**Product**
A floor coating robot: a self-driving machine that carries two-part epoxy, mixes and pours it, and spreads it over the floor.

**Who needs it, and why**
- Flooring contractors coating car parks and factory halls. Hand crews work bent over, and their mix sets within half an hour.
- Each robot is built to a single contractor's order and serviced by its own people. About 60 a year.

**Work**
- Carry 80 L of base and 40 L of hardener, used 2:1.
- Lay 5 L/min of mix at 1 Pa·s. Resin circuit rated for 16 bar.
- Coat a straight strip at least 3 m wide from one stand, and never drive on wet floor.
- Clean out mixed resin without dismantling. Carry solvent for five times the volume that holds mix.

**Must fit**
- Site doors and lifts: 1.15 m wide, 2.0 m high and 2.3 m long in travel position, with everything on board.
- Mass up to 500 kg with empty tanks.
- Throw-away paint rollers, 230 mm long and 85 mm in diameter.
- Tool face to ISO 9409-1-40-4-M6, with 3 kg payload beyond the normal head.

**Driving and power**
- Travel at 0.8 m/s and cross 25 mm thresholds with full tanks.
- 48 V supply, 600 W on average, 8 hours a charge. Recharge in 4 hours.

**Surroundings and safety**
- Indoors, on ground concrete, with dust, resin drips and solvent.
- Detect people all round. Emergency stop within reach on both sides.

**Maker**
A small special-machine builder with sheet-metal, welding, machining, coating and assembly shops, 3D printers and a wood shop. Outside suppliers offer castings, forgings, mouldings, extrusions, gears, springs, circuit boards and catalogue components.

The designer's answer:

**What the loads come to**

Full tanks weigh about 1100 N and 420 N, or 155 kg. With a 500 kg machine and the payload, the wheels carry about 660 kg, or 1.6 kN each on average. At a 25 mm threshold, a 254 mm wheel has its load 76 mm behind the edge: √(127² − 102²). It needs 1620 × 0.076 = 123 N m to climb.

The arm sets the other load case. I estimate 7 kg for the upper arm with its rods, 5 kg for the forearm, 3 kg for the wrist and 6 kg for the head. The payload adds 3 kg.

**Covering 3 m from a 1.15 m wide machine**

A fixed 3 m beam would coat the strip in one go, but it doesn't pass the door. A folding beam adds joints over wet resin. I choose a jointed arm on a turret at the front, which sweeps rollers crosswise while the machine backs away.

The links are 620 and 760 mm. With the upper arm at its lowest, 10° above level, the head stands 1474 mm from the turret's axis. With the forearm at its steepest, about 75° below level, it stands at 682 mm. A straight pass 682 mm ahead therefore runs 2 × √(1474² − 682²) = 2613 mm. The outer rollers touch the floor 400 mm beyond the head's axis at each end, which makes 3.4 m.

**Moving without turning on the coating**

A differential chassis must turn to reach the next strip, and this body's corners would sweep a 1.7 m circle. Four mecanum wheels let it shift sideways. They steer properly only while all four are loaded, so the rear axle rocks ±3° on a 20 mm pin. That lets each rear wheel rise or fall 20 mm. Two rubber buffers resist body roll.

Each wheel has a 750 W servo and a 40:1 planetary gearbox. It gives 90 N m rated and 270 N m peak, against the 123 N m above. At 3000 rpm the wheel turns at 75 rpm, which is 1.0 m/s. The gearbox's tapered roller bearings carry the wheel.

**Keeping the weight out of the arm**

An elbow motor with its reducer would put 5 kg at the elbow, adding 5 × 9.81 × 0.61 = 30 N m at the shoulder. The shoulder already needs about 123 N m at full stretch, so only 7 N m of its 160 would remain. Both drives therefore sit in the turret, and a 150 mm crank works the forearm's tail through a link.

- **Shoulder and elbow:** about 123 and 108 N m are needed at their worst angles, 10° and 5° from level. Each 400 W servo, through a 24:36 belt and a 120:1 strain wave reducer, gives 160 N m rated and 430 peak. The reducers' cross roller bearings take the side loads.
- **Turret:** the stretched arm has about 33 kg m². The RV reducer's 167 N m brings it to 45°/s in 0.16 s. The arm tilts the bearing with about 250 N m, and it is rated for 882.
- **Head:** 9 kg, all taken at 0.4 m, would be 1.4 kg m². Reaching 90°/s in 0.2 s needs 11 N m, and the 50:1 gearbox gives 14.

At peak torque the link carries 430 / 0.15 / sin 32° = 5.4 kN. A 14 mm steel rod, 620 mm between centres, buckles at π²EI/L² = 10 kN. In aluminium it would buckle at 3.4 kN, so it is C45. Two further rods form parallelograms that keep the head upright without a tilt motor.

The upper arm is a truss milled from 48 mm aluminium plate. The forearm is a 50 × 3 mm square tube. The link pulls 10 mm beside the faces of crank and tail. Its 5.4 kN bends the M8 bolts there with 54 N m, which is over 1000 N/mm² in a plain 8 mm shank, so they hold only if their clamping takes most of it. That joint has to be worked out, with thicker bolts if it fails, and then tested at 430 N m.

**Four rollers that bear alike**

Two spring-loaded slides press the roller frame down and give ±20 mm of float. Each spring is closed by 65 mm at 0.47 N/mm, so the pair pushes with 61 N. With the frame's own weight I estimate 110 N on the floor.

A quarter of that bends the 12 mm outer carrier by 2 mm over its free 350 mm. The inner rollers hang 2 mm higher to match. Two wires hold each standard roller, and one thumb screw frees a wire.

**Mixing late, and flushing little**

A mixing tank would hold a batch that sets within half an hour. I keep the components apart and meter them with two gear pumps into a static mixer. A mixer at the head would need two resin hoses along the arm and use up payload. It sits in the body instead, with one 13 mm hose to the head.

That hose is 3.5 m long and holds 0.46 L, which 6 L/min renews in 5 s. At 1 Pa·s it costs 5 bar, and I estimate 9.5 bar for the whole line. At 4 cm³ a turn, the pumps run at 1000 and 500 rpm. At 16 bar each needs 1.0 N m before friction, from a 1.27 N m servo.

The manifold has one straight bore, swept from its blind end by solvent from a 4 L pot.

**Body and processes at 60 a year**

Sixty sets don't pay for moulds or castings.

- **Frame:** welded S235 tube and laser-cut plate, with jig-drilled threads. The 12 mm axle plates have milled gearbox seats.
- **Skins:** 1.5 mm sheet, laser cut, bent and powder coated. The tower's shell and ledge, the back panel, both side panels and the front wall are aluminium 5052, which takes these tight bends better than 6061-T6; the others are DC01. Doors and turret beams are shaped so that one part, turned over, serves both sides.
- **Tanks and manifold:** 304, bent and welded, or milled.
- **Arm parts:** mostly 6061-T6, laser cut, milled, turned or sawn. The pins are turned C45, and the forearm's tail is S355.

The battery lies low between the wheels, the tanks sit above the floor plate, and the electronics have a closed tower at the rear. Motors, reducers, wheels, bearings, pumps, valves, sensors and control gear are bought.

**Leads through a moving, dirty machine**

Leads enter the tower from the wet side and from below through membranes, and fans blow in filtered air. A 30 mm conduit loops from deck to turret. It is 710 mm long between glands, and the turret's end positions need 660. An 18 mm conduit and the resin hose follow the levelling rods and arch over the elbow.

**Building and servicing it**

The frame is welded and coated first. Axle, wheels, turret drive, battery and skirts follow, then metering and tanks, tower, cap, turret, arm and head. The deck goes on last. It is open behind the turret, so it slides off forwards with the arm in place. The battery slides out sideways onto a lift table.

**Check against the brief**

- **Tanks:** met, 88 and 45 L to the brim for 80 and 40 L.
- **5 L/min at 1 Pa·s:** to be tested. The estimate is 8 bar.
- **16 bar circuit:** to be leak-tested. Pumps and dispensing valve are rated 16 bar, the pressure hose 40. The mixer, the throw-away nozzle and the manifold's three check valves have no rating yet, and must be ordered for 16 bar.
- **3 m strip:** met at 3.4 m. The ends see fewer roller passes and may need a second sweep.
- **Never on wet floor:** backing away and shifting sideways allow it; the navigation is to be tested.
- **Solvent:** met, 4 L against five times about 0.5 L in mixer and arm hose. How clean it leaves them is to be tested.
- **Travel size:** met, 2.0 m long, 1.05 m wide and 1.76 m high over the antennas, within 2.3, 1.15 and 2.0 m.
- **Mass:** not shown yet. The estimate is 492 kg against 500: 483 kg for the pieces, and about 9 kg for leads and hoses. With all skins in steel it would be 521 kg. The tower's shell and ledge, the back panel, both side panels and the front wall are therefore aluminium of the same thickness. That takes off 3.8 m² × 1.5 mm × (7.85 − 2.70) g/cm³ = 29 kg, at a higher sheet price; without the tower it would be 18 kg, and the machine 3 kg too heavy. The arm's stops will use some of the 8 kg in hand, and the welded frame, about 139 kg, is the next place to save. The finished machine is to be weighed.
- **Rollers and tool face:** the rollers are met, at 230 × 85 mm. The tool face has the standard's four M6 on 40 mm, 25 mm pilot and 6 mm dowel, but misses its outside: the flange is 52 mm across and must be turned to 50 h8.
- **3 kg payload:** the drives' rated torque suffices, with the estimated arm masses. The bolts at the drive link's ends are to be worked out and tested.
- **0.8 m/s:** met at 1.0 m/s.
- **25 mm threshold:** even a wheel that carries 2.4 kN needs 182 N m, against the gearbox's rated 200 and the drive's 270 peak, and the ground clearance is 40 mm. Mecanum grip at the edge is to be tested.
- **48 V supply:** met, by a battery of that class with 51.2 V nominal.
- **8 hours:** to be tested. 5.12 kWh / 600 W = 8.5 h, so 8 hours take 94% of the battery's rated capacity. That leaves little for ageing: the machine's average draw has to be worked out, and a larger battery chosen if it comes near 600 W.
- **4-hour charge:** 100 Ah / 30 A = 3.3 h, plus the tapering end; to be tested.
- **Dust, drips and solvent:** sealing is to be tested, and solvent vapour near the electrics still needs assessing. The flush uses a solvent with a flash point above 60 °C, such as benzyl alcohol, though flushing may take longer. Emptied at 5 bar, the pot lets off 4 L × 5 = 20 L of air with solvent vapour in it, so a 4 mm hose leads this out of the cabinet through the front wall. Only the pot's safety valve still blows off under the lid, and needs its own hose to the outside before release.
- **People:** two diagonal scanners look all round. Beside the body they miss a strip up to 60 mm wide, which the contact edges cover. The whole is to be tested.
- **Emergency stops:** met, one on each side, 1.39 m above the floor.

Other trade-offs remain. Cold resin at 2 Pa·s would flow at only about 4.7 L/min. Stops are limited to 0.2 g, because I estimate that a wheel lifts at 0.27 g. 
A safe end to the arm's travel is missed. The shoulder, the elbow and the head's rotation have no hard stops, only the controller's limits, and a control fault could drive the arm past them. Hard stops for shoulder and elbow have to be worked out for the drives' 430 N m and the swing of the arm, and they must also keep the angle between upper arm and forearm within 45 to 148°. The head turns through a full 360°, which a plain stop pin can't allow, so a safe cut-off of its drive at both ends has to be worked out too. The model that follows has neither the stops nor the cut-off, and both hold up its release.

design.py (build123d, millimetres) builds the pieces and their assembly, and ends with product, the parts list, where each made piece names the folder of its shop programs. Its other words: bodies: what moves as one, the first standing still; joins: how the copies of a body hold; joints: a tree, each at 0 in the pose drawn; stops: copies that meet at the end of a range; loops: pins that close a linkage; couples: gears, screws, belts and cables; rolls: how it runs on the floor; springs: their two ends; cables: drawn only; order: each copy with the way it comes from, and how far; show: about six seconds of the product at work; along: threaded on before the wire is fixed; bends: pressed aside as the other moves; carries: the load of its use; yearly: how many are made in a year; spec: the ratings, loads, sizes and flows of such a product; drives: what moves each axis; tools: tool points with their payload; tolerances: datums, sizes and fits that matter, by piece. Part 1 of 5:

FILE: design.py
"""Floor coating robot: a mecanum chassis with two resin tanks, and a parallel-link arm that sweeps four rollers."""

import math
from contextlib import contextmanager

from build123d import *


# ---- Body. The arm end is -x, the robot's right side is +y. Skins are drawn about the middle of the wheelbase.
HALF = 480
FRONT, WALL_X, TOWER_X, REAR = -590, -188, 315, 605
SILL_Z, SKIRT_Z, FRAME_Z, DECK_Z, SEAM_Z, KNEE_Z, LID_Z, LEDGE_Z, ROOF_Z = 55, 200, 320, 540, 1055, 1105, 1150, 1272, 1470
SKIN = 1.5
INNER = HALF - SKIN
NOSE_R, TAIL_R = 30, 15
ARCH = {"front": (-242, -217), "rear": (293, 255)}  # x of a wheel arch's slanted edge, at its top and at the sill
DOOR_X = (-168, 226)
DOOR_TOP, DOOR_LIP, LATCH_X = 319, 20, 150
DOOR_MID = (SILL_Z + DOOR_TOP) / 2
DOOR_PIVOT, LUG_T = (-158, 468), 5
CAM_SEAT, CAM_T, CAM_PLAY = 12.1, 3, 0.4  # behind the door
SKIRT_SCREWS = {"front": (-520, -300, -200, 60), "rear": (270, 400, 530)}  # behind the bumper
EYE_Y, EYE_Z, EYE_W, EYE_H = 335, 298, 120, 46
LAMP_Y, LAMP_Z, SOCKET = 412, 455, (-272, 425)
DECK_POST_X, DECK_SCREW_Z = -520, (443, 458)
DECK_GLAND, HOSE_GLAND, POT_VENT = (-228, 150), (-220, 100), (-200, 970)
DECK_GAP, DECK_RIB, DECK_RIB_Y = (12, 118), (50, 30), (-320, -160, 160, 320)  # the gap behind J1: its start and half its width
LEDGE_T, LEDGE_X, LEDGE_HALF, TONGUE = 3, -280, 470, (63, 130)  # under the deck
CABINET_X = (WALL_X + TOWER_X) / 2
PANEL_HALF = (TOWER_X - WALL_X) / 2 - 1
PANEL_SCREW_Z, PANEL_LIP = (422, 712, 1005), 12
LID_Y, SPINE_Y, HINGE_X, HINGE_GAP, HINGE_OPEN = 435, 100, 175, 3, 105
GRIP_L, GRIP_H = 146, 26
SPINE_SCREWS = [(y, LID_Z - 22) for y in (-60, 60)]
LOUVRE_X, LOUVRE_Z, LOUVRE_PANEL = 462, 812, (180, 736)
LOUVRES, LOUVRE_PITCH, LOUVRE = 25, 27, (86, 12, 5)  # length, width, height
LOUVRE_SCREWS = [(x, z) for x in (-78, 78) for z in (-338, -104, 128, 350)]
FAN_Z, FAN_HOLES = 1090, 82.5  # 92 mm fan
BACK_LIP = 50
BACK_SCREWS = [(y, z) for y in (-450, 450) for z in (410, 680, 950, 1220)]
STOP_AT, STOP_POCKET, STOP_DEPTH = (385, 1387), 110, 42
SPEAKER, SPEAKER_FACE, SPEAKER_STUDS = (326, 1388), (104, 76), [(y, z) for y in (-61, 61) for z in (-28, 28)]
ROOF_END, CONSOLE_X, CONSOLE_KNEE = 437, 505, 1320
FLAP = [(ROOF_END + HINGE_GAP, ROOF_Z), (467, ROOF_Z), (610, 1348), (610, 1285)]
FLAP_CHEEK_X, FLAP_HINGE_Y = 552, 200
FLAP_GRIP = 16  # the lip over the finger notch
CATCH_Y, CATCH_Z, WHIP_LEAD_Y = 460, 1294, 390
CAP_SCREWS = [(x, y) for x in (333, 487) for y in (-330, 0, 330)]
BEACON, LIDAR, STUB, WHIPS = (358, 310), (373, 0), (350, 227), [(400, 455), (385, 420)]
SCREEN, CONSOLE_BUTTONS, ISOLATOR = (270, 130), (-230, -280), 260  # under the flap

# ---- Chassis. Apart from the bumper and the wheels it lies under the skins
RAIL, POST, TUBE_WALL, TUBE_R = 40, 30, 4, 5
RAIL_X = (-560, 570)
RAIL_Y = INNER - RAIL / 2
CROSS_X = (-540, -190, 245, 505)
PLATE_Z = FRAME_Z + RAIL
FLOOR_Z = PLATE_Z + 4
BUMPER_D, BUMPER_WALL, BUMPER_X, BUMPER_Y, BUMPER_R = 22, 2, (-712, 630), 504, 50
EDGE_T, EDGE_LEAD_X = 10, 560  # the safety edge stands so far out from the tube
BUMPER_SLOTS, BUMPER_SLOT = (-305, 0, 305), (-652, 62, 260)  # x, width, length
BAY_X, BAY_Y, BAY_Z = (-176, 232), 455, 58
WHEEL_R, WHEEL_W, AXLE_X, WHEEL_Y = 127, 130, 375, 323
BOX_X, BOX_Y, BOX_Z, AXLE_PLATE_T = 105, 282, (45, 200), 12
PIVOT_Z, PIVOT_HALF, PIVOT_SCREW_X, PIVOT_FLAT, ROCK = 150, 121, 75, 8, 3
BUFFER, BUFFER_X, BUFFER_PAD = (50, 50), 80, (60, 10)  # diameter and height; behind the axle; size and thickness
POST_Y = INNER - POST / 2
POST_X = (WALL_X + POST / 2, TOWER_X - POST / 2)
TOP_Z = 1050
CABINET_RAIL_Z = (500, TOP_Z - POST / 2)
WALL_SCREW_Y = (-300, -100, 100, 300)
WALL_WAY, WAY_Y, WAY_Z, HOSE_WAY = (120, 75), 372, 435, 22
ENTRY, ENTRY_WAYS, ENTRY_PITCH = (90, 62), (6, 4), 14  # cable entry plates of the tower: cut-out, columns and rows
ENTRY_Y, ENTRY_X = {"Deck": 380, "Pump": 55}, AXLE_X + PIVOT_SCREW_X  # two in its front wall, one in its floor
SCANNERS, SCANNER_LEAD = [(-545, -452), (560, 452)], (560, 370)
SCANNER_Z, SCANNER_EARS, SCANNER_T = 250, [(-14, -38), (14, -38)], 4
SWITCH_AT, SWITCH_LEAD, SWITCH_EARS = (-620, -472), (-574, -425), [(0, -14), (0, 14)]
BATTERY, BATTERY_X, BATTERY_LEAD = (350, 600, 215), 30, (220, 290)
BATTERY_SCREWS = [(x, y) for x in (-140, 140) for y in (-315, 315)]

# ---- Tanks and metering
TANKS = {"Base": (-205, 450, (-210, 0, 210), -270), "Hardener": (310, 230, (-105, 105), 270)}  # middle, length, screws, filler
TANK_HALF, TANK_LIP, TANK_KNEE, TANK_SUMP, TANK_FLAT = 218, 249, 610, 585, 40
RIM_T, RIM_END, SEAL_T, SEAL_GAP = 3, 16, 6, 4  # the foam is squeezed by a third
COVER_Z = TOP_Z + RIM_T + SEAL_GAP
PUMP_Z, PUMP_X, SUCTION, LEVEL_LEAD_Z = 409, -10, 160, 1075  # a pump stands inboard of its tank's outlet by the suction hose's reach
PUMPS = {kind: middle - math.copysign(SUCTION, middle) for kind, (middle, *_) in TANKS.items()}
PUMP_FEET = [(-30, -42), (-30, 42)]
MANIFOLD, MANIFOLD_AT, PORT_X, PORT_Z = (90, 60, 60), (227, -385), {"Base": -14, "Hardener": 26}, 30
MANIFOLD_SCREWS = [(-35, -22), (-35, 22)]
VALVE_L, NOSE_D, GAUGE_PORT, MIXER_L, TAIL_L = 62, 12, (20, 20), 352, 22
COMPRESSOR, COMPRESSOR_FEET = (200, 280), [(0, -48), (0, 48)]
POT_Y, POT_D, POT_L, POT_EARS, POT_SENSOR, POT_OUTLET = 108, 110, 440, [(-68, 0), (68, 0)], (28, -18), (50, -497)
SHELF_HALF, SHELF_T, SHELF_SCREWS = 66, 2, (-45, 45)
HOSE_D, HOSE_BORE = 17, 13
G14, G12, G34 = (13.16, 1.337), (20.96, 1.814), (26.44, 1.814)  # ISO 228 G1/4, G1/2 and G3/4: diameter, pitch
BONDED = {"Gauge seal": (20.6, 13.7, 2), "Port seal": (28.6, 21.5, 2.5), "Outlet seal": (34.9, 27, 2.5)}  # bonded seals for those threads: outside, bore, thickness

# ---- Control gear in the tower: size (across, high, deep) and places (y, z)
PANEL_X, PANEL_T, PANEL_Y = 345, 2.5, 415
GEAR = {
    "Servo drive": ((48, 150, 110), [(-360 + 80 * k, 630) for k in range(10)]),
    "Computer": ((190, 120, 60), [(-312, 900)]),
    "Motion controller": ((60, 110, 90), [(-178, 900)]),
    "Router": ((40, 100, 80), [(-120, 900)]),
    "Safety controller": ((45, 100, 110), [(70, 900)]),
    "Safety relay": ((45, 100, 110), [(122, 900)]),
    "Converter": ((55, 125, 115), [(190, 900)]),
    "Contactor": ((55, 70, 70), [(262, 900), (325, 900)]),
    "Fuse holder": ((36, 90, 45), [(385, 900)]),
}
STRIP_Z, STRIP_H, STRIP_SCREWS = 770, 45, (-335, 0, 335)  # the terminal strip
BOARD, BOARD_T, BOARD_R, BOARD_AT = (130, 100), 1.6, 3, (-27, 900)
BOARD_HOLES = [(x, y) for x in (-60, 0, 60) for y in (-45, 45)]
PLUG_ROWS = {-34: ("supply", "compressor", "left lamp", "right lamp", "flush valve", "air valve", "left fan", "right fan"),
             34: (None, "bus", "solvent level", "base level", "hardener level", "start", "beacon", "speaker")}
TERMINALS = {name: (-49 + 14 * k, y) for y, row in PLUG_ROWS.items() for k, name in enumerate(row) if name}

# ---- Arm. In a link's own frame x runs outward, and +y is the arm's left.
J1_X, SEAT_Z, SEAT_T, TURRET_Z = -445, 465, 20, 555
SEAT_BOLTS = [(x, y) for x in (-75, 75) for y in (-98, 98)]
STOP_R, STOP_X, STOP_HALF, STOP_H, STOP_SCREWS = 98, (17, 57), 15, 64, (27, 47)  # J1 meets a stop 3 degrees past each end of its range
SHOULDER = (95, 730)
UPPER_L, FORE_L, CRANK_L = 620, 760, 150
LEVEL_UPPER, LEVEL_FORE = (-90, 95), (77, 50)  # the short sides of the two levelling parallelograms
WRIST_Z, POST_OFFSET = 532, 73
ARM_HALF, ROOT_R, TIP_R, WEB = 24, 50, 31, 10
TRUSS_STEP, TRUSS_NECK, TRUSS_CROWN = [(200, -54, -12), (222, -35, 12)], (572, -20, -16), (575, 35, 20)
TRUSS_NODES = [(110, 46), (214, -39), (290, 47), (365, -24), (432, 48), (484, -10), (522, 49), (562, 0), (592, 48)]
TRUSS_ROOT = [(122, -29), (160, -27), (88, 35), (66, 35)]
FORE_TUBE, FORE_WALL, FORK_T = 50, 3, 10
FORK_Y = FORE_TUBE / 2 + FORK_T
TAIL_T = 12  # the left fork plate, whose tail the drive link works from one side
TAIL_Y, TAIL_TIP_R, TAIL_SLOT = FORE_TUBE / 2 + TAIL_T, 18, [(-48, 0, 8), (-102, 0, 6)]
TUBE_FROM, TUBE_TO = 75, FORE_L - 45
FORK_SCREWS = [(x, z) for x in (95, 145) for z in (-12, 12)]
FORK_DOWELS = [(87, 0), (153, 0)]
EYE_SCREWS = [(-62, 0), (-88, 0)]
ROD_Y, LINK_Y, BALL_W, ROD_NECK = 50, 47, 12, 26
CRANK_Y = (ARM_HALF + 2, TAIL_Y)  # the faces of the crank's arm
OUTPUT_Y, CHEEK_Y, CHEEK_T = 40, 56, 12
CHEEK_OUT = CHEEK_Y + CHEEK_T
CHEEK_WINDOW_X = {-1: (10, 80), 1: (10, 135)}  # the right cheek carries the arm, and has the wider front leg
TURRET_X, TURRET_HALF, TURRET_TOP, COVER_Y, COVER_R = (-122, 172), 130, (783, 812), 70, 10
TURRET_SLOPE = math.degrees(math.atan2(TURRET_TOP[1] - TURRET_TOP[0], TURRET_X[1] - TURRET_X[0]))
COVER_SCREWS = [(x, 564) for x in (-100, 155)]
TURRET_GLAND, ARM_GLAND, TOP_SCREWS, BRACKET_T = (30, -85), (28, -20), [(70, -95), (70, 95)], 3  # up the slanted top, from its back edge
BRACKET_SCREW_Y, ARM_SLOT = (-100, -50, 50, 100), 32
BASE_SCREWS = [(x, TURRET_Z + 12.5) for x in (0, 45, 90, 135)]
BASE_DOWELS = [(x, TURRET_Z + 12.5) for x in (-45, 112)]
SHELL_SCREWS = [(x, y) for x in (-49, 112) for y in (-34, 34)]
MOTOR_AT = {-1: (-70, 690), 1: (-70, 622)}  # right: shoulder, left: elbow
BRIDGE_SCREWS = [(x, z) for x in (-18, 18) for z in (-42, 42)]
BRIDGE_H, BRIDGE_WEB, BELT_Y, BELT_W = 23, 8, 103, 15
PULLEYS = (24, 36)  # HTD 5M teeth
HOUSING, HOUSING_Z = 50, (-30, 62)
HOUSING_SCREWS = [(x, z) for x in (-19, 19) for z in (-14, 14)]
HOUSING_DOWELS = [(-17, 0), (17, 0)]
FLANGE_Z, SPINDLE_SET_Z, SPINDLE_SET_ANGLE, SPINDLE_PIN_Z = -50, 48, 135, -39
REGULATOR_Z, REGULATOR_SCREWS = 36, [(-19, 25), (19, 25)]
UPPER_CLIPS, FORE_CLIPS, AIR_VALVE_AT = (190, 330, 500), (150, 290, 430), 500  # along the rods
CONDUIT_OFF, HOSE_OFF = 21, (11, 18)  # from a rod's axis

# ---- Head, about the foot of its turning axis
BLOCK_Z = (435, WRIST_Z + FLANGE_Z)
GUIDE_Y, GUIDE_D, GUIDE_Z, GUIDE_SEAT, FLOAT = 35, 28, (252, 467), 349, 20
BUSHING_D, BUSHING_L, BUSHINGS = 24, 30, 3  # KH1630
SLIDE_D, SLIDE_Z, COLLAR_H = 16, (114, 377), 8
HEAD_PLATE_Z, CARRIER_Z, CARRIER_D, WIRE_Z = (96, 120), 108, 12, 96
ROLLER_D, ROLLER_L, WIRE_X = 85, 230, 127
OUTER_ROLLER, INNER_ROLLER = (-70, 400), (20, 105)
CARRIER_GIVE = 2  # the long carrier gives so much under a quarter of the 110 N; the inner rollers hang that much higher, and all four bear alike
BAR_L, BAR_W, BAR_Z = 210, 20, (90, 120)
WIRE_D, WIRE_R, WIRE_ENDS, WIRE_SCREW_X = 6, 10, (BAR_L / 2 - 30, ROLLER_L / 2 - 24), BAR_L / 2 - 24
SPRING_D, SPRING_WIRE, SPRING_COILS, SPRING_FREE, SPRING_L = 20, 1.6, 22, 155, GUIDE_Z[1] - SLIDE_Z[1]
VALVE_X, VALVE_Z = 78, 470

# ---- Pose
YAW, LIFT = 130, 38


def polar(length, angle):
    return length * math.cos(math.radians(angle)), length * math.sin(math.radians(angle))


def shifted(points, by):
    return [(p[0] + by[0], p[1] + by[1]) for p in points]


def ring(d, count, start=0):
    return [polar(d / 2, start + 360 * k / count) for k in range(count)]


def dip(lift, height=WRIST_Z):
    """The forearm's angle that keeps the wrist at that height."""
    return -math.degrees(math.asin((SHOULDER[1] + polar(UPPER_L, lift)[1] - height) / FORE_L))


DIP = dip(LIFT)
ELBOW, = shifted([polar(UPPER_L, LIFT)], SHOULDER)
WRIST, = shifted([polar(FORE_L, DIP)], ELBOW)
HORN, = shifted([LEVEL_UPPER], SHOULDER)

# ---- Standard faces
PITCH = {3: 0.5, 4: 0.7, 5: 0.8, 6: 1, 8: 1.25, 10: 1.5}
CLEAR = {3: 3.4, 4: 4.5, 5: 5.5, 6: 6.6, 8: 9, 10: 11}
CLINCH = {4: (5.4, 7.9, 2), 6: (8.7, 11, 4)}  # hole, body, height
SERVO = {80: (140, 70, 90, 6, 19, 35), 60: (130, 50, 70, 5, 14, 30), 40: (115, 30, 46, 4, 8, 25)}  # length, pilot, circle, screw, shaft, shaft length
WHEEL_FLANGE, WHEEL_BOLTS = ring(128, 6), ring(60, 6)
J1_FLANGE, J1_BOLTS = ring(133, 8, 22.5), ring(68, 6)
WAVE_FLANGE, WAVE_BOLTS = ring(125, 8, 22.5), ring(68, 6)
OUTPUT_DOWEL = [polar(34, 30)]  # clocks a link on its reducer
J4_FLANGE = [(x, y) for x in (-21, 21) for y in (-21, 21)]
TOOL_BOLTS, TOOL_DOWEL = ring(40, 4, 45), (-20, 0)  # ISO 9409-1-40-4-M6
CAP_BOLTS = ring(11, 3, 90)
TIGHT = 0.02  # N7, for bearings, bushings and pins
SEAT_6004, SEAT_6804 = 42 - TIGHT, 32 - TIGHT
HINGE_HOLES = [(17, -20), (17, 20)]
PILOT, LEAD_IN = 30, 0.4
CENTRE = [(0, 0)]


# ======================================================================== sketches and features

AXES = {"x": Vector(1, 0, 0), "y": Vector(0, 1, 0), "z": Vector(0, 0, 1)}


def plane(axis, at):
    """Sketch coordinates are (y, z) across x, (x, z) across y and (x, y) across z."""
    return {"x": Plane.YZ.offset(at), "y": Plane.XZ.offset(-at), "z": Plane.XY.offset(at)}[axis]


def outline(points):
    """A closed outline; a third number rounds that corner."""
    with BuildSketch() as sketch:
        with BuildLine():
            Polyline([p[:2] for p in points], close=True)
        make_face()
        for x, y, radius in (p for p in points if len(p) > 2 and p[2]):
            fillet(sketch.vertices().sort_by_distance((x, y, 0))[0], radius)
    return sketch.sketch


def rect(x0, x1, y0, y1, radius=0):
    return outline([(x0, y0, radius), (x1, y0, radius), (x1, y1, radius), (x0, y1, radius)])


def square(size, radius=0, at=(0, 0)):
    return rect(at[0] - size / 2, at[0] + size / 2, at[1] - size / 2, at[1] + size / 2, radius)


def discs(points, d):
    with BuildSketch() as sketch:
        with Locations(*points):
            Circle(d / 2)
    return sketch.sketch


def slots(points, length, width, angle=0):
    with BuildSketch() as sketch:
        with Locations(*points):
            SlotOverall(length, width, rotation=angle)
    return sketch.sketch


def hexagon(flats):
    with BuildSketch() as sketch:
        RegularPolygon(flats / 2, 6, major_radius=False)
    return sketch.sketch


def hull(circles):
    """The outline of a band laid anticlockwise round circles (x, y, radius); it passes inside those of negative radius."""
    runs = []
    for (ax, ay, ar), (bx, by, br) in zip(circles, circles[1:] + circles[:1]):
        out = math.degrees(math.atan2(by - ay, bx - ax) - math.acos((ar - br) / math.hypot(bx - ax, by - ay)))
        runs.append((*shifted([polar(ar, out)], (ax, ay)), *shifted([polar(br, out)], (bx, by)), out))
    with BuildSketch() as sketch:
        with BuildLine():
            for (x, y, radius), before, run in zip(circles, runs[-1:] + runs, runs):
                if radius:
                    turn = (run[2] - before[2]) % 360 - 360 * (radius < 0)
                    ThreePointArc(before[1], *shifted([polar(radius, before[2] + turn / 2)], (x, y)), run[0])
                Line(run[0], run[1])
        make_face()
    return sketch.sketch


def window(corners, web, radius):
    """The rounded opening in a triangle of struts."""
    a, b, c = (Vector(*p) for p in corners)
    if (b - a).cross(c - a).Z < 0:
        b, c = c, b
    sides = [(b - c).length, (c - a).length, (a - b).length]
    middle = (a * sides[0] + b * sides[1] + c * sides[2]) / sum(sides)
    shrink = 1 - (web / 2 + radius) * sum(sides) / (b - a).cross(c - a).length
    return hull([(*tuple(middle + (p - middle) * shrink)[:2], radius) for p in (a, b, c)])


def folded(points, thickness=SKIN, radius=None):
    """The section of a folded sheet, which lies to the left of the line; a third number is that bend's inside radius."""
    spots = [Vector(*p[:2]) for p in points]
    lefts = [AXES["z"].cross(b - a).normalized() for a, b in zip(spots, spots[1:])]
    face, back = [], []
    for point, spot, before, after in zip(points, spots, lefts[:1] + lefts, lefts + lefts[-1:]):
        inside, turn = point[2] if len(point) > 2 else radius or thickness, before.cross(after).Z
        radii = (0, 0) if abs(turn) < 1e-9 else (inside + thickness, inside) if turn > 0 else (inside, inside + thickness)
        other = spot + (before + after) * (thickness / (1 + before.dot(after)))
        face.append((spot.X, spot.Y, radii[0]))
        back.append((other.X, other.Y, radii[1]))
    return outline(face + back[::-1])


def pad(sketch, axis, start, end, mode=Mode.ADD):
    extrude(plane(axis, min(start, end)) * sketch, abs(end - start), dir=AXES[axis], mode=mode)


def cut(sketch, axis, start, end):
    pad(sketch, axis, start, end, Mode.SUBTRACT)


def boss(d, start, end, points=CENTRE, axis="z"):
    pad(discs(points, d), axis, start, end)


def drill(d, start, end, points=CENTRE, axis="z"):
    cut(discs(points, d), axis, start, end)


def tap(d, mouth, end, points=CENTRE, axis="z", pitch=None):
    """A blind thread, with the core hole three pitches deeper."""
    pitch = pitch or PITCH[d]
    drill(d, mouth, end, points, axis)
    drill(round(d - pitch, 1 if d < 14 else None), mouth, end + math.copysign(3 * pitch, end - mouth), points, axis)


def seat(d, mouth, end, points=CENTRE, axis="z", core=0):
    """A bored or reamed seat with a lead-in; under a blind reamed one the drill goes `core` deeper."""
    way = math.copysign(1, end - mouth)
    drill(d, mouth, end, points, axis)
    if core:
        drill(round(d - 0.2, 1), mouth, end + way * core, points, axis)
    for point in points:
        at = plane(axis, mouth).from_local_coords(point)
        add(Solid.make_cone(d / 2 + LEAD_IN, d / 2, LEAD_IN, Plane(at, z_dir=AXES[axis] * way)), mode=Mode.SUBTRACT)


def turned(profile, mode=Mode.ADD):
    """Revolves (diameter, z) points about z."""
    revolve(Plane.XZ * outline([(p[0] / 2, *p[1:]) for p in profile]), Axis.Z, mode=mode)


def tube(size, axis, start, end, wall=TUBE_WALL, radius=TUBE_R):
    pad(square(size, radius), axis, start, end)
    cut(square(size - 2 * wall, max(radius - wall, 0)), axis, start, end)


def both(points):
    """The points, and their mirror images in the first coordinate."""
    return [*points, *((-p[0], *p[1:]) for p in points[::-1])]


# ======================================================================== chassis


def make_side_rail():
    with BuildPart() as part:
        tube(RAIL, "x", *RAIL_X)
        drill(4, 0, RAIL, [(x, 0) for xs in SKIRT_SCREWS.values() for x in xs], "y")
        drill(6 - TIGHT, -RAIL, RAIL, [(DOOR_PIVOT[0], DOOR_PIVOT[1] - RAIL_Y)])
    return part.part


def make_cross_rail():
    with BuildPart() as part:
        tube(RAIL, "y", RAIL / 2 - RAIL_Y, RAIL_Y - RAIL / 2)
        drill(4, -RAIL, 0, [(0, s * EYE_Y + k) for s in (-1, 1) for k in (-20, 20)])
    return part.part


def tray_screws():
    """Where the pumps, the manifold and the compressor stand on the floor plate."""
    feet = [p for y in PUMPS.values() for p in shifted(PUMP_FEET, (PUMP_X, y))]
    return feet + shifted(MANIFOLD_SCREWS, MANIFOLD_AT) + shifted(COMPRESSOR_FEET, COMPRESSOR)


def buffer_places():
    return [(AXLE_X + BUFFER_X, s * (BOX_Y + AXLE_PLATE_T / 2)) for s in (-1, 1)]


def entry_way(grown=0.0):
    wide, high = (size / 2 + grown for size in ENTRY)
    return rect(-wide, wide, -high, high, 5 + grown)


def make_floor_plate():
    edge = BUMPER_D / 2
    with BuildPart() as part:
        pad(rect(BUMPER_X[0] + edge, BUMPER_X[1] - edge, edge - BUMPER_Y, BUMPER_Y - edge, BUMPER_R - edge), "z", PLATE_Z, FLOOR_Z)
        cut(slots([(BUMPER_SLOT[0], y) for y in BUMPER_SLOTS], BUMPER_SLOT[2], BUMPER_SLOT[1], 90), "z", PLATE_Z, FLOOR_Z)
        # Ways for the turret motor and the cables; under the cabinet the plate is closed, and under the tower it has only a cable entry
        for opening in [(-510, -230, -54, 54), (-510, -230, 140, 425), (-510, -230, -425, -140)]:
            cut(rect(*opening, 20), "z", PLATE_Z, FLOOR_Z)
        cut(Pos(ENTRY_X, 0) * Rot(0, 0, 90) * entry_way(), "z", PLATE_Z, FLOOR_Z)
        drill(CLEAR[10], PLATE_Z, FLOOR_Z, buffer_places())
        drill(CLINCH[6][0], PLATE_Z, FLOOR_Z, tray_screws())
        drill(4, PLATE_Z, FLOOR_Z, shifted(SWITCH_EARS, SWITCH_AT))
        drill(12, PLATE_Z, FLOOR_Z, [SWITCH_LEAD, SCANNER_LEAD, (EDGE_LEAD_X, 0)])
    return part.part


def bumper_line():
    with BuildLine() as path:
        FilletPolyline((BUMPER_X[0], 0), (BUMPER_X[0], BUMPER_Y), (BUMPER_X[1], BUMPER_Y), (BUMPER_X[1], 0), radius=BUMPER_R)
    return path.wire()


def make_bumper_tube():
    """One side of the rail round the body."""
    line = bumper_line()
    with BuildPart() as part:
        with BuildSketch(Plane.XZ):
            with Locations((BUMPER_X[0], 0)):
                Circle(BUMPER_D / 2)
                Circle(BUMPER_D / 2 - BUMPER_WALL, mode=Mode.SUBTRACT)
        sweep(path=line)
    return part.part


def make_battery_bay():
    with BuildPart() as part:
        pad(folded([(BAY_X[0], FRAME_Z), (BAY_X[0], BAY_Z), (BAY_X[1], BAY_Z), (BAY_X[1], FRAME_Z)], 3), "y", -BAY_Y, BAY_Y)
        pad(rect(LATCH_X - 20, LATCH_X + 50, -INNER, INNER, 4), "z", BAY_Z, BAY_Z + 3)  # door stops
        drill(30, BAY_X[1] - 3, BAY_X[1], [BATTERY_LEAD], "x")
        drill(CLINCH[6][0], BAY_Z, BAY_Z + 3, shifted(BATTERY_SCREWS, (BATTERY_X, 0)))
    return part.part


def make_door_lug():
    """Lies on the bay's floor and carries a door's lower pivot."""
    with BuildPart() as part:
        pad(rect(-9, 9, BAY_Y - DOOR_PIVOT[1] - 35, 9, 8), "z", 0, LUG_T)
        drill(5, 0, LUG_T)
    return part.part


def axle_box(pivot):
    with BuildPart() as part:
        pad(folded([(-BOX_X, BOX_Z[1]), (-BOX_X, BOX_Z[0]), (BOX_X, BOX_Z[0]), (BOX_X, BOX_Z[1])], 4, 5), "y", -BOX_Y, BOX_Y)
        drill(12, BOX_Z[0], BOX_Z[0] + 4, [(0, -250), (0, 250)])  # drains
        if pivot:
            drill(35.4, -BOX_X, BOX_X, [(0, PIVOT_Z)], "x")
    return part.part


def make_front_axle_box():
    return axle_box(False)


def make_rear_axle_box():
    return axle_box(True)


def axle_plate(left, right, top, notch=False):
    """Carries a wheel gearbox, about the wheel's axis; its head reaches under the cross rails. The notch takes a buffer pad."""
    side, low, neck = BOX_X + 6, BOX_Z[0] - 5 - WHEEL_R, BOX_Z[1] + 10 - WHEEL_R
    top -= WHEEL_R
    with BuildPart() as part:
        pad(outline([(-side, low, 12), (side, low, 12), (side, neck, 20), (right, top - 25, 10), (right, top), (left, top), (left, top - 25, 10), (-side, neck, 20)]), "y", -AXLE_PLATE_T / 2, AXLE_PLATE_T / 2)
        drill(110.15, -AXLE_PLATE_T, AXLE_PLATE_T, axis="y")
        drill(6, -AXLE_PLATE_T, AXLE_PLATE_T, WHEEL_FLANGE, "y")
        cut(rect(-75, 75, 95, top - 28, 15), "y", -AXLE_PLATE_T, AXLE_PLATE_T)
        if notch:
            half = BUFFER_PAD[0] / 2 + 0.5
            cut(rect(BUFFER_X - half, BUFFER_X + half, top - BUFFER_PAD[1], top), "y", -AXLE_PLATE_T, AXLE_PLATE_T)
    return part.part


def make_front_axle_plate():
    return axle_plate(CROSS_X[0] - 12 + AXLE_X, CROSS_X[1] + 5 + AXLE_X, FRAME_Z)


def rear_plate_top():
    """The plate's head meets the cross rails at each end of the axle's rocking."""
    outside, rock = BOX_Y + AXLE_PLATE_T, math.radians(ROCK)
    return round(PIVOT_Z + (FRAME_Z - PIVOT_Z - outside * math.sin(rock)) / math.cos(rock), 1)


def make_rear_axle_plate():
    return axle_plate(-135, 135, rear_plate_top(), True)


def make_buffer_pad():
    """One lies in a rear axle plate, and one against the floor plate above. The buffer between them is pressed by 5 as the axle lies level, and by 20 at the stop."""
    with BuildPart() as part:
        pad(square(BUFFER_PAD[0], 8), "z", 0, BUFFER_PAD[1])
        drill(CLEAR[10], 0, BUFFER_PAD[1])
    return part.part


def make_axle_hanger():
    """Solid: at a step, one hanger takes all of the axle's lengthwise force across its plate."""
    top = FRAME_Z - PIVOT_Z
    with BuildPart() as part:
        pad(hull([(0, 0, 36), (150, top - 20, 0), (150, top, 0), (-150, top, 0), (-150, top - 20, 0)]), "x", -6, 6)
        drill(24, -6, 6, axis="x")
    return part.part


def make_pivot_tube():
    with BuildPart() as part:
        boss(35, -PIVOT_HALF, PIVOT_HALF)
        drill(20.2, -PIVOT_HALF, PIVOT_HALF)
        drill(8, 0, 18, [(0, PIVOT_SCREW_X)], "x")
    return part.part


def make_pivot_pin():
    """A set screw stands in its spot, presses it onto the loaded side of the tube, and keeps it from turning or creeping out."""
    end = PIVOT_HALF + 16
    with BuildPart() as part:
        turned([(0, -end), (18, -end), (20, 1 - end), (20, end - 1), (18, end), (0, end)])
        drill(CLEAR[8], PIVOT_FLAT, 10, [(0, PIVOT_SCREW_X)], "x")
    return part.part


def make_post():
    with BuildPart() as part:
        tube(POST, "z", FLOOR_Z, TOP_Z)
        drill(4, 0, POST, [(0, z) for z in PANEL_SCREW_Z], "y")
    return part.part


def make_deck_post():
    with BuildPart() as part:
        tube(POST, "z", FLOOR_Z, DECK_Z - 2)
        drill(4, 0, POST, [(0, z) for z in DECK_SCREW_Z], "y")
    return part.part


def make_cabinet_rail():
    with BuildPart() as part:
        tube(POST, "y", POST / 2 - POST_Y, POST_Y - POST / 2)
        drill(4, -POST, 0, [(y, 0) for y in WALL_SCREW_Y], "x")
        hung = {abs(middle + y) for middle, _, screws, _ in TANKS.values() for y in screws} | {POT_Y + y for y in SHELF_SCREWS}
        drill(4, 0, POST, [(0, s * y) for y in sorted(hung) for s in (-1, 1)])
    return part.part


def make_cabinet_tie():
    half = (POST_X[1] - POST_X[0] - POST) / 2
    with BuildPart() as part:
        tube(POST, "x", -half, half)
        drill(4.5, -POST, 0)  # vent
    return part.part


def make_turret_beam():
    """A channel under the turret, from the front rail to the next; turned over, it serves the other side."""
    half = (SEAT_Z - FLOOR_Z) / 2
    with BuildPart() as part:
        pad(folded([(125, half), (60, half), (60, -half), (125, -half)], 5, 6), "x", CROSS_X[0] - 10 - J1_X, CROSS_X[1] - 8 - J1_X)
        drill(CLEAR[10], -half, half, [p for p in SEAT_BOLTS if p[1] > 0])
    return part.part


def make_scanner_bracket():
    """Holds the scanner out as far as the wheels' faces, so that it looks along the flank."""
    with BuildPart() as part:
        pad(folded([(28, FRAME_Z), (-28, FRAME_Z), (-28, SCANNER_Z), (28, SCANNER_Z)], SCANNER_T), "y", -48, 20)
        drill(4, SCANNER_Z, SCANNER_Z + SCANNER_T, SCANNER_EARS)
        drill(14, SCANNER_Z, SCANNER_Z + SCANNER_T, [(8, 0)])
    return part.part


# ======================================================================== skins


def nose(end):
    return folded([(end, HALF), (FRONT, HALF), (FRONT, -HALF), (end, -HALF)], radius=NOSE_R - SKIN)


def make_front_skirt():
    end, (top, sill) = DOOR_X[1] + 3, ARCH["front"]
    with BuildPart() as part:
        pad(nose(end), "z", SILL_Z, PLATE_Z - 1)
        cut(outline([(FRONT, SILL_Z), (sill, SILL_Z), (top, SKIRT_Z, 4), (FRONT, SKIRT_Z)]), "y", -HALF, HALF)
        cut(rect(DOOR_X[0] - 5, end, SILL_Z, FRAME_Z + 2), "y", -HALF, HALF)
        for y in (-EYE_Y, EYE_Y):
            cut(rect(y - EYE_W / 2, y + EYE_W / 2, EYE_Z - EYE_H / 2, EYE_Z + EYE_H / 2, 3), "x", FRONT, FRONT + SKIN)
        drill(CLEAR[5], -HALF, HALF, [(x, FRAME_Z + RAIL / 2) for x in SKIRT_SCREWS["front"]], "y")
        drill(12, FRONT, FRONT + SKIN, [(SWITCH_LEAD[1], PLATE_Z - 20)], "x")
    return part.part


def make_rear_skirt():
    end, (top, sill) = DOOR_X[1] + 4, ARCH["rear"]
    with BuildPart() as part:
        pad(folded([(end, -HALF), (REAR, -HALF), (REAR, HALF), (end, HALF)], radius=TAIL_R), "z", SILL_Z, PLATE_Z - 1)
        cut(outline([(REAR, SILL_Z), (sill, SILL_Z), (top, SKIRT_Z, 4), (REAR, SKIRT_Z)]), "y", -HALF, HALF)
        drill(CLEAR[5], -HALF, HALF, [(x, FRAME_Z + RAIL / 2) for x in SKIRT_SCREWS["rear"]], "y")
        drill(12, REAR - SKIN, REAR, [(0, PLATE_Z - 20)], "x")  # the safety edge's lead
    return part.part


def make_battery_door():
    """About the middle of its height; turned over, it serves the other side."""
    half = DOOR_TOP - DOOR_MID
    with BuildPart() as part:
        pad(folded([(HALF - DOOR_LIP, -half), (HALF, -half), (HALF, half), (HALF - DOOR_LIP, half)]), "x", *DOOR_X)
        drill(6.3, -half, half, [DOOR_PIVOT])
        drill(22.5, INNER, HALF, [(LATCH_X, 0)], "y")
    return part.part


def make_latch_cam():
    """Cranked, so that its tongue lies close behind the rear skirt; the crank is bent to set the play."""
    end, rise = DOOR_X[1] + 18 - LATCH_X, CAM_SEAT - SKIN - CAM_PLAY - CAM_T
    with BuildPart() as part:
        pad(folded([(-11, 0), (24, 0), (24 + rise / math.tan(math.radians(15)), rise), (end, rise)], CAM_T), "y", -10, 10)
        pad(rect(-11, end, -10, 10, 8), "z", 0, CAM_SEAT, Mode.INTERSECT)
        cut(square(8.2), "z", 0, CAM_T)
    return part.part


def make_deck_apron():
    with BuildPart() as part:
        pad(nose(WALL_X - 2.5), "z", FLOOR_Z, DECK_Z - SKIN)
        drill(CLEAR[4], -HALF, HALF, [(DECK_POST_X, z) for z in DECK_SCREW_Z], "y")
        drill(CLEAR[5], FRONT, FRONT + SKIN, [(y, LAMP_Z + k) for y in (-LAMP_Y, LAMP_Y) for k in (-16, 16)], "x")
        drill(8, FRONT, FRONT + SKIN, [(y, LAMP_Z) for y in (-LAMP_Y, LAMP_Y)], "x")
        drill(28.5, FRONT, FRONT + SKIN, [SOCKET], "x")
    return part.part


def make_deck_top():
    """Open behind the turret, so that the deck slides off forward with the arm in place; the ledge fills the gap."""
    start, half = DECK_GAP
    notch = LEDGE_X + 25, DECK_GLAND[1] + 26
    with BuildPart() as part:
        pad(outline([(FRONT, -HALF, NOSE_R), (WALL_X - 2.5, -HALF), (WALL_X - 2.5, HALF), (FRONT, HALF, NOSE_R)]), "z", DECK_Z - SKIN, DECK_Z)
        drill(130, DECK_Z - SKIN, DECK_Z, [(J1_X, 0)])
        cut(outline([(J1_X + start, -half, 4), (WALL_X, -half), (WALL_X, notch[1]), (*notch, 20), (notch[0], half, 8), (J1_X + start, half, 4)]), "z", DECK_Z - SKIN, DECK_Z)
    return part.part


def make_deck_rib():
    """A channel under the deck, from the apron to the ledge."""
    half, top = DECK_RIB[0] / 2, DECK_Z - SKIN
    with BuildPart() as part:
        pad(folded([(half, top - DECK_RIB[1]), (half, top), (-half, top), (-half, top - DECK_RIB[1])]), "x", FRONT + SKIN, LEDGE_X - 2)
    return part.part


def ledge_screws():
    return [(y, CABINET_RAIL_Z[0]) for y in WALL_SCREW_Y]


def make_deck_ledge():
    """Screwed through the front wall to the frame; it carries the deck's back edge and both glands."""
    back, top, tip, half = WALL_X - SKIN, DECK_Z - SKIN, J1_X + TONGUE[0], TONGUE[1]
    with BuildPart() as part:
        pad(folded([(back, CABINET_RAIL_Z[0] - 16), (back, top), (tip, top)], LEDGE_T), "y", -LEDGE_HALF, LEDGE_HALF)
        for side in (-1, 1):
            cut(outline([(tip, side * half), (LEDGE_X, side * half, 8), (LEDGE_X, side * HALF), (tip, side * HALF)]), "z", top - LEDGE_T, top)
        drill(28.5, top - LEDGE_T, top, [DECK_GLAND])
        drill(25.5, top - LEDGE_T, top, [HOSE_GLAND])
        drill(CLEAR[5], back - LEDGE_T, back, ledge_screws(), "x")
    return part.part


def wall_way(grown=0):
    wide, high = (size / 2 + grown for size in WALL_WAY)
    return rect(-wide, wide, -high, high, 10 + grown)


def wall_screws():
    return [(y, CABINET_RAIL_Z[1]) for y in WALL_SCREW_Y[::3]]


def hose_way():
    return MANIFOLD_AT[1], FLOOR_Z + SKIN + PORT_Z


def make_front_wall():
    with BuildPart() as part:
        pad(outline(both([(INNER - 1, FLOOR_Z), (INNER - 1, KNEE_Z - 1, 12), (LID_Y - 1, LID_Z - 2.5, 12)])), "x", WALL_X - SKIN, WALL_X)
        drill(CLEAR[5], WALL_X - SKIN, WALL_X, wall_screws() + ledge_screws() + SPINE_SCREWS, "x")
        drill(12, WALL_X - SKIN, WALL_X, [POT_VENT], "x")
        cut(Pos(WAY_Y, WAY_Z) * wall_way(), "x", WALL_X - SKIN, WALL_X)  # cable way under the deck
        drill(HOSE_WAY, WALL_X - SKIN, WALL_X, [hose_way()], "x")
    return part.part


def make_side_panel():
    """About the middle of the cabinet."""
    low, lip = FLOOR_Z + 1, PANEL_HALF - POST - 2
    with BuildPart() as part:
        pad(rect(-PANEL_HALF, PANEL_HALF, low + 2 * SKIN, SEAM_Z - 2 * SKIN), "y", INNER, HALF)
        pad(folded([(HALF - PANEL_LIP, low), (HALF, low), (HALF, SEAM_Z), (HALF - PANEL_LIP, SEAM_Z)]), "x", -lip, lip)
        drill(CLEAR[5], INNER, HALF, [(x - CABINET_X, z) for x in POST_X for z in PANEL_SCREW_Z], "y")
    return part.part


def hinge_screws(side):
    """Under the leaves of a lid's hinges: side is 1 for the lid, -1 for the spine."""
    return [(x + along, SPINE_Y + HINGE_GAP / 2 + side * out) for x in (-HINGE_X, HINGE_X) for out, along in HINGE_HOLES]


def make_spine():
    half = (TOWER_X - WALL_X) / 2
    with BuildPart() as part:
        pad(folded([(half, LID_Z - 36), (half, LID_Z), (-half, LID_Z), (-half, LID_Z - 36)]), "y", -SPINE_Y, SPINE_Y)
        drill(CLEAR[4], LID_Z - SKIN, LID_Z, [(x, s * y) for x, y in hinge_screws(-1) for s in (-1, 1)])
        drill(CLINCH[4][0], -half, half, SPINE_SCREWS, "x")
    return part.part


def make_lid():
    with BuildPart() as part:
        pad(folded([(HALF, SEAM_Z + 2), (HALF, KNEE_Z), (LID_Y, LID_Z), (SPINE_Y + HINGE_GAP, LID_Z)]), "x", -PANEL_HALF, PANEL_HALF)
        cut(outline(both([(GRIP_L / 2, SEAM_Z), (GRIP_L / 2, SEAM_Z + GRIP_H, 16)])), "y", INNER, HALF)
        drill(CLEAR[4], LID_Z - SKIN, LID_Z, hinge_screws(1))
    return part.part


def make_lid_grip():
    """The pocket behind the notch in a lid."""
    half = GRIP_L / 2 + 4
    with BuildPart() as part:
        pad(folded([(-half, INNER), (-half, INNER - 20), (half, INNER - 20), (half, INNER)]), "z", SEAM_Z + 2, SEAM_Z + GRIP_H + 12)
    return part.part


def tower_screws():
    return [(y, z) for y in WALL_SCREW_Y for z in CABINET_RAIL_Z]


def fan_holes():
    return [(LOUVRE_X + s * FAN_HOLES / 2, FAN_Z + s * FAN_HOLES / 2) for s in (-1, 1)]


def level_sensors():
    """The back of each sensor's head, where its lead goes in."""
    places = {kind.lower(): (CABINET_X + 167, middle) for kind, (middle, *_) in TANKS.items()}
    return {**places, "solvent": (CABINET_X + POT_SENSOR[0] + 12, POT_Y + POT_SENSOR[1])}


def make_tower_shell():
    back = REAR - SKIN
    with BuildPart() as part:
        pad(folded([(back, HALF - BACK_LIP), (back, HALF), (TOWER_X, HALF), (TOWER_X, -HALF), (back, -HALF), (back, BACK_LIP - HALF)]), "z", FLOOR_Z, LEDGE_Z - SKIN)
        cut(rect(LOUVRE_X - 50, LOUVRE_X + 50, 470, FAN_Z - 65, 10), "y", -HALF, HALF)
        drill(88, -HALF, HALF, [(LOUVRE_X, FAN_Z)], "y")
        drill(4, -HALF, HALF, fan_holes(), "y")
        drill(CLINCH[4][0], -HALF, HALF, shifted(LOUVRE_SCREWS, (LOUVRE_X, LOUVRE_Z)), "y")
        drill(CLINCH[4][0], back - SKIN, back, BACK_SCREWS, "x")
        drill(CLEAR[5], TOWER_X, TOWER_X + SKIN, tower_screws(), "x")
        drill(CLEAR[5], TOWER_X, TOWER_X + SKIN, SPINE_SCREWS, "x")
        drill(12, TOWER_X, TOWER_X + SKIN, [(y, LEVEL_LEAD_Z) for _, y in level_sensors().values()], "x")
        for y in ENTRY_Y.values():
            cut(Pos(y, WAY_Z) * entry_way(), "x", TOWER_X, TOWER_X + SKIN)
    return part.part


def make_tower_ledge():
    with BuildPart() as part:
        pad(rect(TOWER_X, REAR - SKIN, -HALF, HALF, 2 * SKIN), "z", LEDGE_Z - SKIN, LEDGE_Z)
        cut(rect(355, 465, -440, 440, 15), "z", LEDGE_Z - SKIN, LEDGE_Z)
        drill(CLEAR[5], LEDGE_Z - SKIN, LEDGE_Z, CAP_SCREWS)
    return part.part


def louvre_places():
    return [(0, (k - (LOUVRES - 1) / 2) * LOUVRE_PITCH + 4) for k in range(LOUVRES)]


def make_louvre_panel():
    """Lies flat, with the hoods up and open toward -y."""
    length, width, high = LOUVRE

    def hood(z, y):
        base = [(-length / 2, y - width / 2, z), (length / 2, y - width / 2, z), (length / 2, y + width / 2, z), (-length / 2, y + width / 2, z)]
        crest = [(high - length / 2, y - width / 2, z + high), (length / 2 - high, y - width / 2, z + high)]
        sides = [base, [base[0], base[1], crest[1], crest[0]], [base[2], base[3], crest[0], crest[1]], [base[1], base[2], crest[1]], [base[3], base[0], crest[0]]]
        return Solid(Shell([Face(Wire.make_polygon(side)) for side in sides])).fix()

    with BuildPart() as part:
        with BuildSketch():
            Rectangle(*LOUVRE_PANEL)
        extrude(amount=SKIN)
        add([hood(SKIN, y) for _, y in louvre_places()])
        add([hood(0, y) for _, y in louvre_places()], mode=Mode.SUBTRACT)
        drill(CLEAR[4], 0, SKIN, LOUVRE_SCREWS)
    return part.part


def make_back_panel():
    """Covers the control gear."""
    with BuildPart() as part:
        pad(rect(12 - HALF, HALF - 12, FLOOR_Z + 0.5, LEDGE_Z - 0.5, 3), "x", REAR - SKIN, REAR)
        drill(CLEAR[5], REAR - SKIN, REAR, BACK_SCREWS, "x")
    return part.part


def speaker_face(play=0.0):
    wide, high = (size / 2 + play for size in SPEAKER_FACE)
    return rect(-wide, wide, -high, high, 9 + play)


def make_cap_shell():
    side = [(TOWER_X, LEDGE_Z + 2 * SKIN), (TOWER_X + 2 * SKIN, LEDGE_Z + 2 * SKIN), (TOWER_X + 2 * SKIN, LEDGE_Z), (CONSOLE_X, LEDGE_Z), (CONSOLE_X, CATCH_Z + 15),
            (FLAP_CHEEK_X - 7, CATCH_Z + 15), (FLAP_CHEEK_X - 7, 1377), (476, 1450), (478, 1460), (FLAP[1][0], ROOF_Z), (TOWER_X, ROOF_Z)]
    with BuildPart() as part:
        pad(folded([(REAR, HALF), (TOWER_X, HALF), (TOWER_X, -HALF), (REAR, -HALF)]), "z", LEDGE_Z, ROOF_Z)
        pad(outline(side), "y", -HALF, HALF, Mode.INTERSECT)
        pad(folded([(TOWER_X, LEDGE_Z + 20), (TOWER_X, LEDGE_Z), (TOWER_X + 32, LEDGE_Z)]), "y", 6 - HALF, HALF - 6)
        cut(square(STOP_POCKET, 3, STOP_AT), "y", -HALF, HALF)
        drill(CLINCH[4][0], LEDGE_Z, LEDGE_Z + SKIN, CAP_SCREWS[:3])
        drill(4, TOWER_X, TOWER_X + SKIN, shifted(SPEAKER_STUDS, SPEAKER), "x")
        cut(Pos(*SPEAKER) * speaker_face(0.5), "x", TOWER_X, TOWER_X + SKIN)
    return part.part


def console():
    """The slanted face under the flap: x runs across the robot, y up the slope, z out of the face."""
    top, knee = Vector(ROOF_END, 0, ROOF_Z), Vector(CONSOLE_X, 0, CONSOLE_KNEE)
    return Plane((top + knee) / 2, AXES["y"], AXES["y"].cross(top - knee))


def flap_screws(side):
    return [(ROOF_END + HINGE_GAP / 2 + side * out, y + along) for y in (-FLAP_HINGE_Y, FLAP_HINGE_Y) for out, along in HINGE_HOLES]


def screen_screws():
    return [(x, y) for x in (8 - SCREEN[0] / 2, SCREEN[0] / 2 - 8) for y in (8 - SCREEN[1] / 2, SCREEN[1] / 2 - 8)]


def catch_screws():
    return [(s * CATCH_Y + k, CATCH_Z) for s in (-1, 1) for k in (-9, 9)]


def make_cap_roof():
    """Roof and console in one."""
    start = TOWER_X + SKIN
    with BuildPart() as part:
        pad(folded([(CONSOLE_X - 32, LEDGE_Z), (CONSOLE_X, LEDGE_Z), (CONSOLE_X, CONSOLE_KNEE), (ROOF_END, ROOF_Z), (start, ROOF_Z)]), "y", -INNER, INNER)
        pad(rect(start, REAR, -INNER, INNER, 2), "z", LEDGE_Z, ROOF_Z, Mode.INTERSECT)
        drill(22.5, ROOF_Z - SKIN, ROOF_Z, [BEACON, LIDAR])
        drill(12.5, ROOF_Z - SKIN, ROOF_Z, [STUB])
        drill(CLEAR[4], ROOF_Z - SKIN, ROOF_Z, flap_screws(-1) + shifted(ring(56, 3), LIDAR))
        drill(CLINCH[4][0], LEDGE_Z, LEDGE_Z + SKIN, CAP_SCREWS[3:])
        drill(CLEAR[4], CONSOLE_X - SKIN, CONSOLE_X, catch_screws(), "x")
        drill(12, CONSOLE_X - SKIN, CONSOLE_X, [(WHIP_LEAD_Y, CATCH_Z)], "x")  # antenna leads
        with BuildSketch(console()):
            RectangleRounded(SCREEN[0] - 36, SCREEN[1] - 20, 3)
            with Locations(*[(x, 0) for x in (*CONSOLE_BUTTONS, ISOLATOR)]):
                Circle(22.5 / 2)
            with Locations(*screen_screws()):
                Circle(CLEAR[4] / 2)
        extrude(amount=-SKIN, mode=Mode.SUBTRACT)
    return part.part


def make_stop_pocket():
    """A pan, open toward +z, with the stop button in its floor."""
    half = STOP_POCKET / 2 + 2 * SKIN
    pan = folded([(-half, 0), (-half, -STOP_DEPTH), (half, -STOP_DEPTH), (half, 0)])
    with BuildPart() as part:
        pad(pan, "x", -STOP_POCKET / 2, STOP_POCKET / 2)
        pad(pan, "y", -STOP_POCKET / 2, STOP_POCKET / 2)
        drill(22.5, -STOP_DEPTH, 0)  # IEC 60947-5-1 D22
    return part.part


def make_flap():
    top, knee = Vector(FLAP[1][0], 0, FLAP[1][1]), Vector(FLAP[2][0], 0, FLAP[2][1])
    down = (knee - top).normalized()
    across = Plane(top + down * 22, AXES["y"], -down)
    cheek = [(TOWER_X, ROOF_Z), (470, ROOF_Z), (482, 1452), (FLAP_CHEEK_X, 1379), (FLAP_CHEEK_X, LEDGE_Z), (TOWER_X, LEDGE_Z)]
    with BuildPart() as part:
        extrude(across * folded([(-HALF, 120), (-HALF, 0), (HALF, 0), (HALF, 120)]), (knee - top).length - 26, dir=down)
        for side in (-1, 1):
            cut(outline(cheek), "y", side * INNER, side * HALF)
        cut(rect(TOWER_X, REAR + 20, SKIRT_Z, FLAP[3][1]), "y", -HALF, HALF)
        pad(folded(FLAP[::-1]), "y", 2 * SKIN - HALF, HALF - 2 * SKIN)
        drill(CLEAR[4], ROOF_Z - SKIN, ROOF_Z, flap_screws(1))
        back, lip = FLAP[3][0], FLAP[3][1] + GRIP_H
        cut(rect(-GRIP_L / 2 - 2, GRIP_L / 2 + 2, FLAP[3][1], lip + 3 * SKIN), "x", back - SKIN, back)
        pad(folded([(back - FLAP_GRIP, lip), (back, lip), (back, lip + 4 * SKIN)]), "y", -GRIP_L / 2, GRIP_L / 2)
    return part.part


# ======================================================================== tanks, metering and control panel


def tank_screws(kind):
    return [(x - CABINET_X, y) for x in POST_X for y in TANKS[kind][2]]

def tank(kind):
    """Drains to the middle."""
    half = TANKS[kind][1] / 2
    right = [(TANK_FLAT, TANK_SUMP), (TANK_HALF, TANK_KNEE), (TANK_HALF, TOP_Z)]
    with BuildPart() as part:
        pad(folded([(-x, z) for x, z in right[::-1]] + right), "y", -half, half)
        drill(34.4, TANK_SUMP, TANK_SUMP + SKIN)
    return part.part


def make_base_tank():
    return tank("Base")


def make_hardener_tank():
    return tank("Hardener")


def make_tank_end():
    with BuildPart() as part:
        pad(outline(both([(TANK_FLAT, TANK_SUMP - 2), (TANK_HALF + 2, TANK_KNEE - 2, 4), (TANK_HALF + 2, TOP_Z)])), "y", -SKIN / 2, SKIN / 2)
    return part.part


def tank_band(kind, inside, across, along):
    """A band round a tank's mouth, from `inside` its walls to `across` and `along` outside them."""
    half = TANKS[kind][1] / 2
    with BuildSketch() as sketch:
        add(rect(-TANK_HALF - across, TANK_HALF + across, -half - along, half + along, 6))
        add(rect(inside - TANK_HALF, TANK_HALF - inside, inside - half, half - inside, 4), mode=Mode.SUBTRACT)
    return sketch.sketch


def tank_rim(kind):
    """The tank hangs by it on the cabinet rails, and the cover's seal lies on it."""
    with BuildPart() as part:
        pad(tank_band(kind, 5, TANK_LIP - TANK_HALF, RIM_END), "z", 0, RIM_T)
        drill(CLEAR[5], 0, RIM_T, tank_screws(kind))
    return part.part


def make_base_tank_rim():
    return tank_rim("Base")


def make_hardener_tank_rim():
    return tank_rim("Hardener")


def tank_cover(kind):
    """Its ends are turned up, to press the seal between the screws."""
    middle, length, _, filler = TANKS[kind]
    end = length / 2 + RIM_END
    with BuildPart() as part:
        pad(folded([(-end, 25), (-end, 0), (end, 0), (end, 25)]), "x", -TANK_LIP, TANK_LIP)
        drill(CLEAR[5], 0, SKIN, tank_screws(kind))
        drill(110, 0, SKIN, [(0, filler - middle)])
        drill(CLEAR[4], 0, SKIN, shifted(ring(132, 4, 45), (0, filler - middle)))
        drill(22.5, 0, SKIN, [(150, 0)])
    return part.part


def make_base_tank_cover():
    return tank_cover("Base")


def make_hardener_tank_cover():
    return tank_cover("Hardener")


def make_tank_outlet():
    """A socket for the ball valve, ISO 228 G3/4."""
    with BuildPart() as part:
        turned([(G34[0], -24), (39, -24), (40, -23.5), (40, 0), (34, 0), (34, SKIN), (G34[0], SKIN)])
    return part.part


def make_drip_tray():
    """Its corners and screw holes are closed with sealant."""
    with BuildPart() as part:
        pad(folded([(-150, 22), (-150, 0), (275, 0), (275, 22)]), "y", -422, 422)
        pad(folded([(-425, 22), (-425, 0), (425, 0), (425, 22)]), "x", -147, 272)
        drill(CLEAR[6], 0, SKIN, tray_screws())
    return part.part


def make_pump_bracket():
    """Motor on its -x face, pump on its +x face."""
    high, (_, pilot, circle, screw, _, _) = PUMP_Z - FLOOR_Z - SKIN, SERVO[60]
    with BuildPart() as part:
        pad(folded([(-45, 0), (0, 0), (0, high + 40)], 4, 5), "y", -54, 54)
        drill(pilot + 0.4, -4, 0, [(0, high)], "x")
        drill(CLEAR[screw], -4, 0, shifted(ring(circle, 4, 45), (0, high)), "x")
        drill(CLEAR[6], 0, 4, PUMP_FEET)
    return part.part
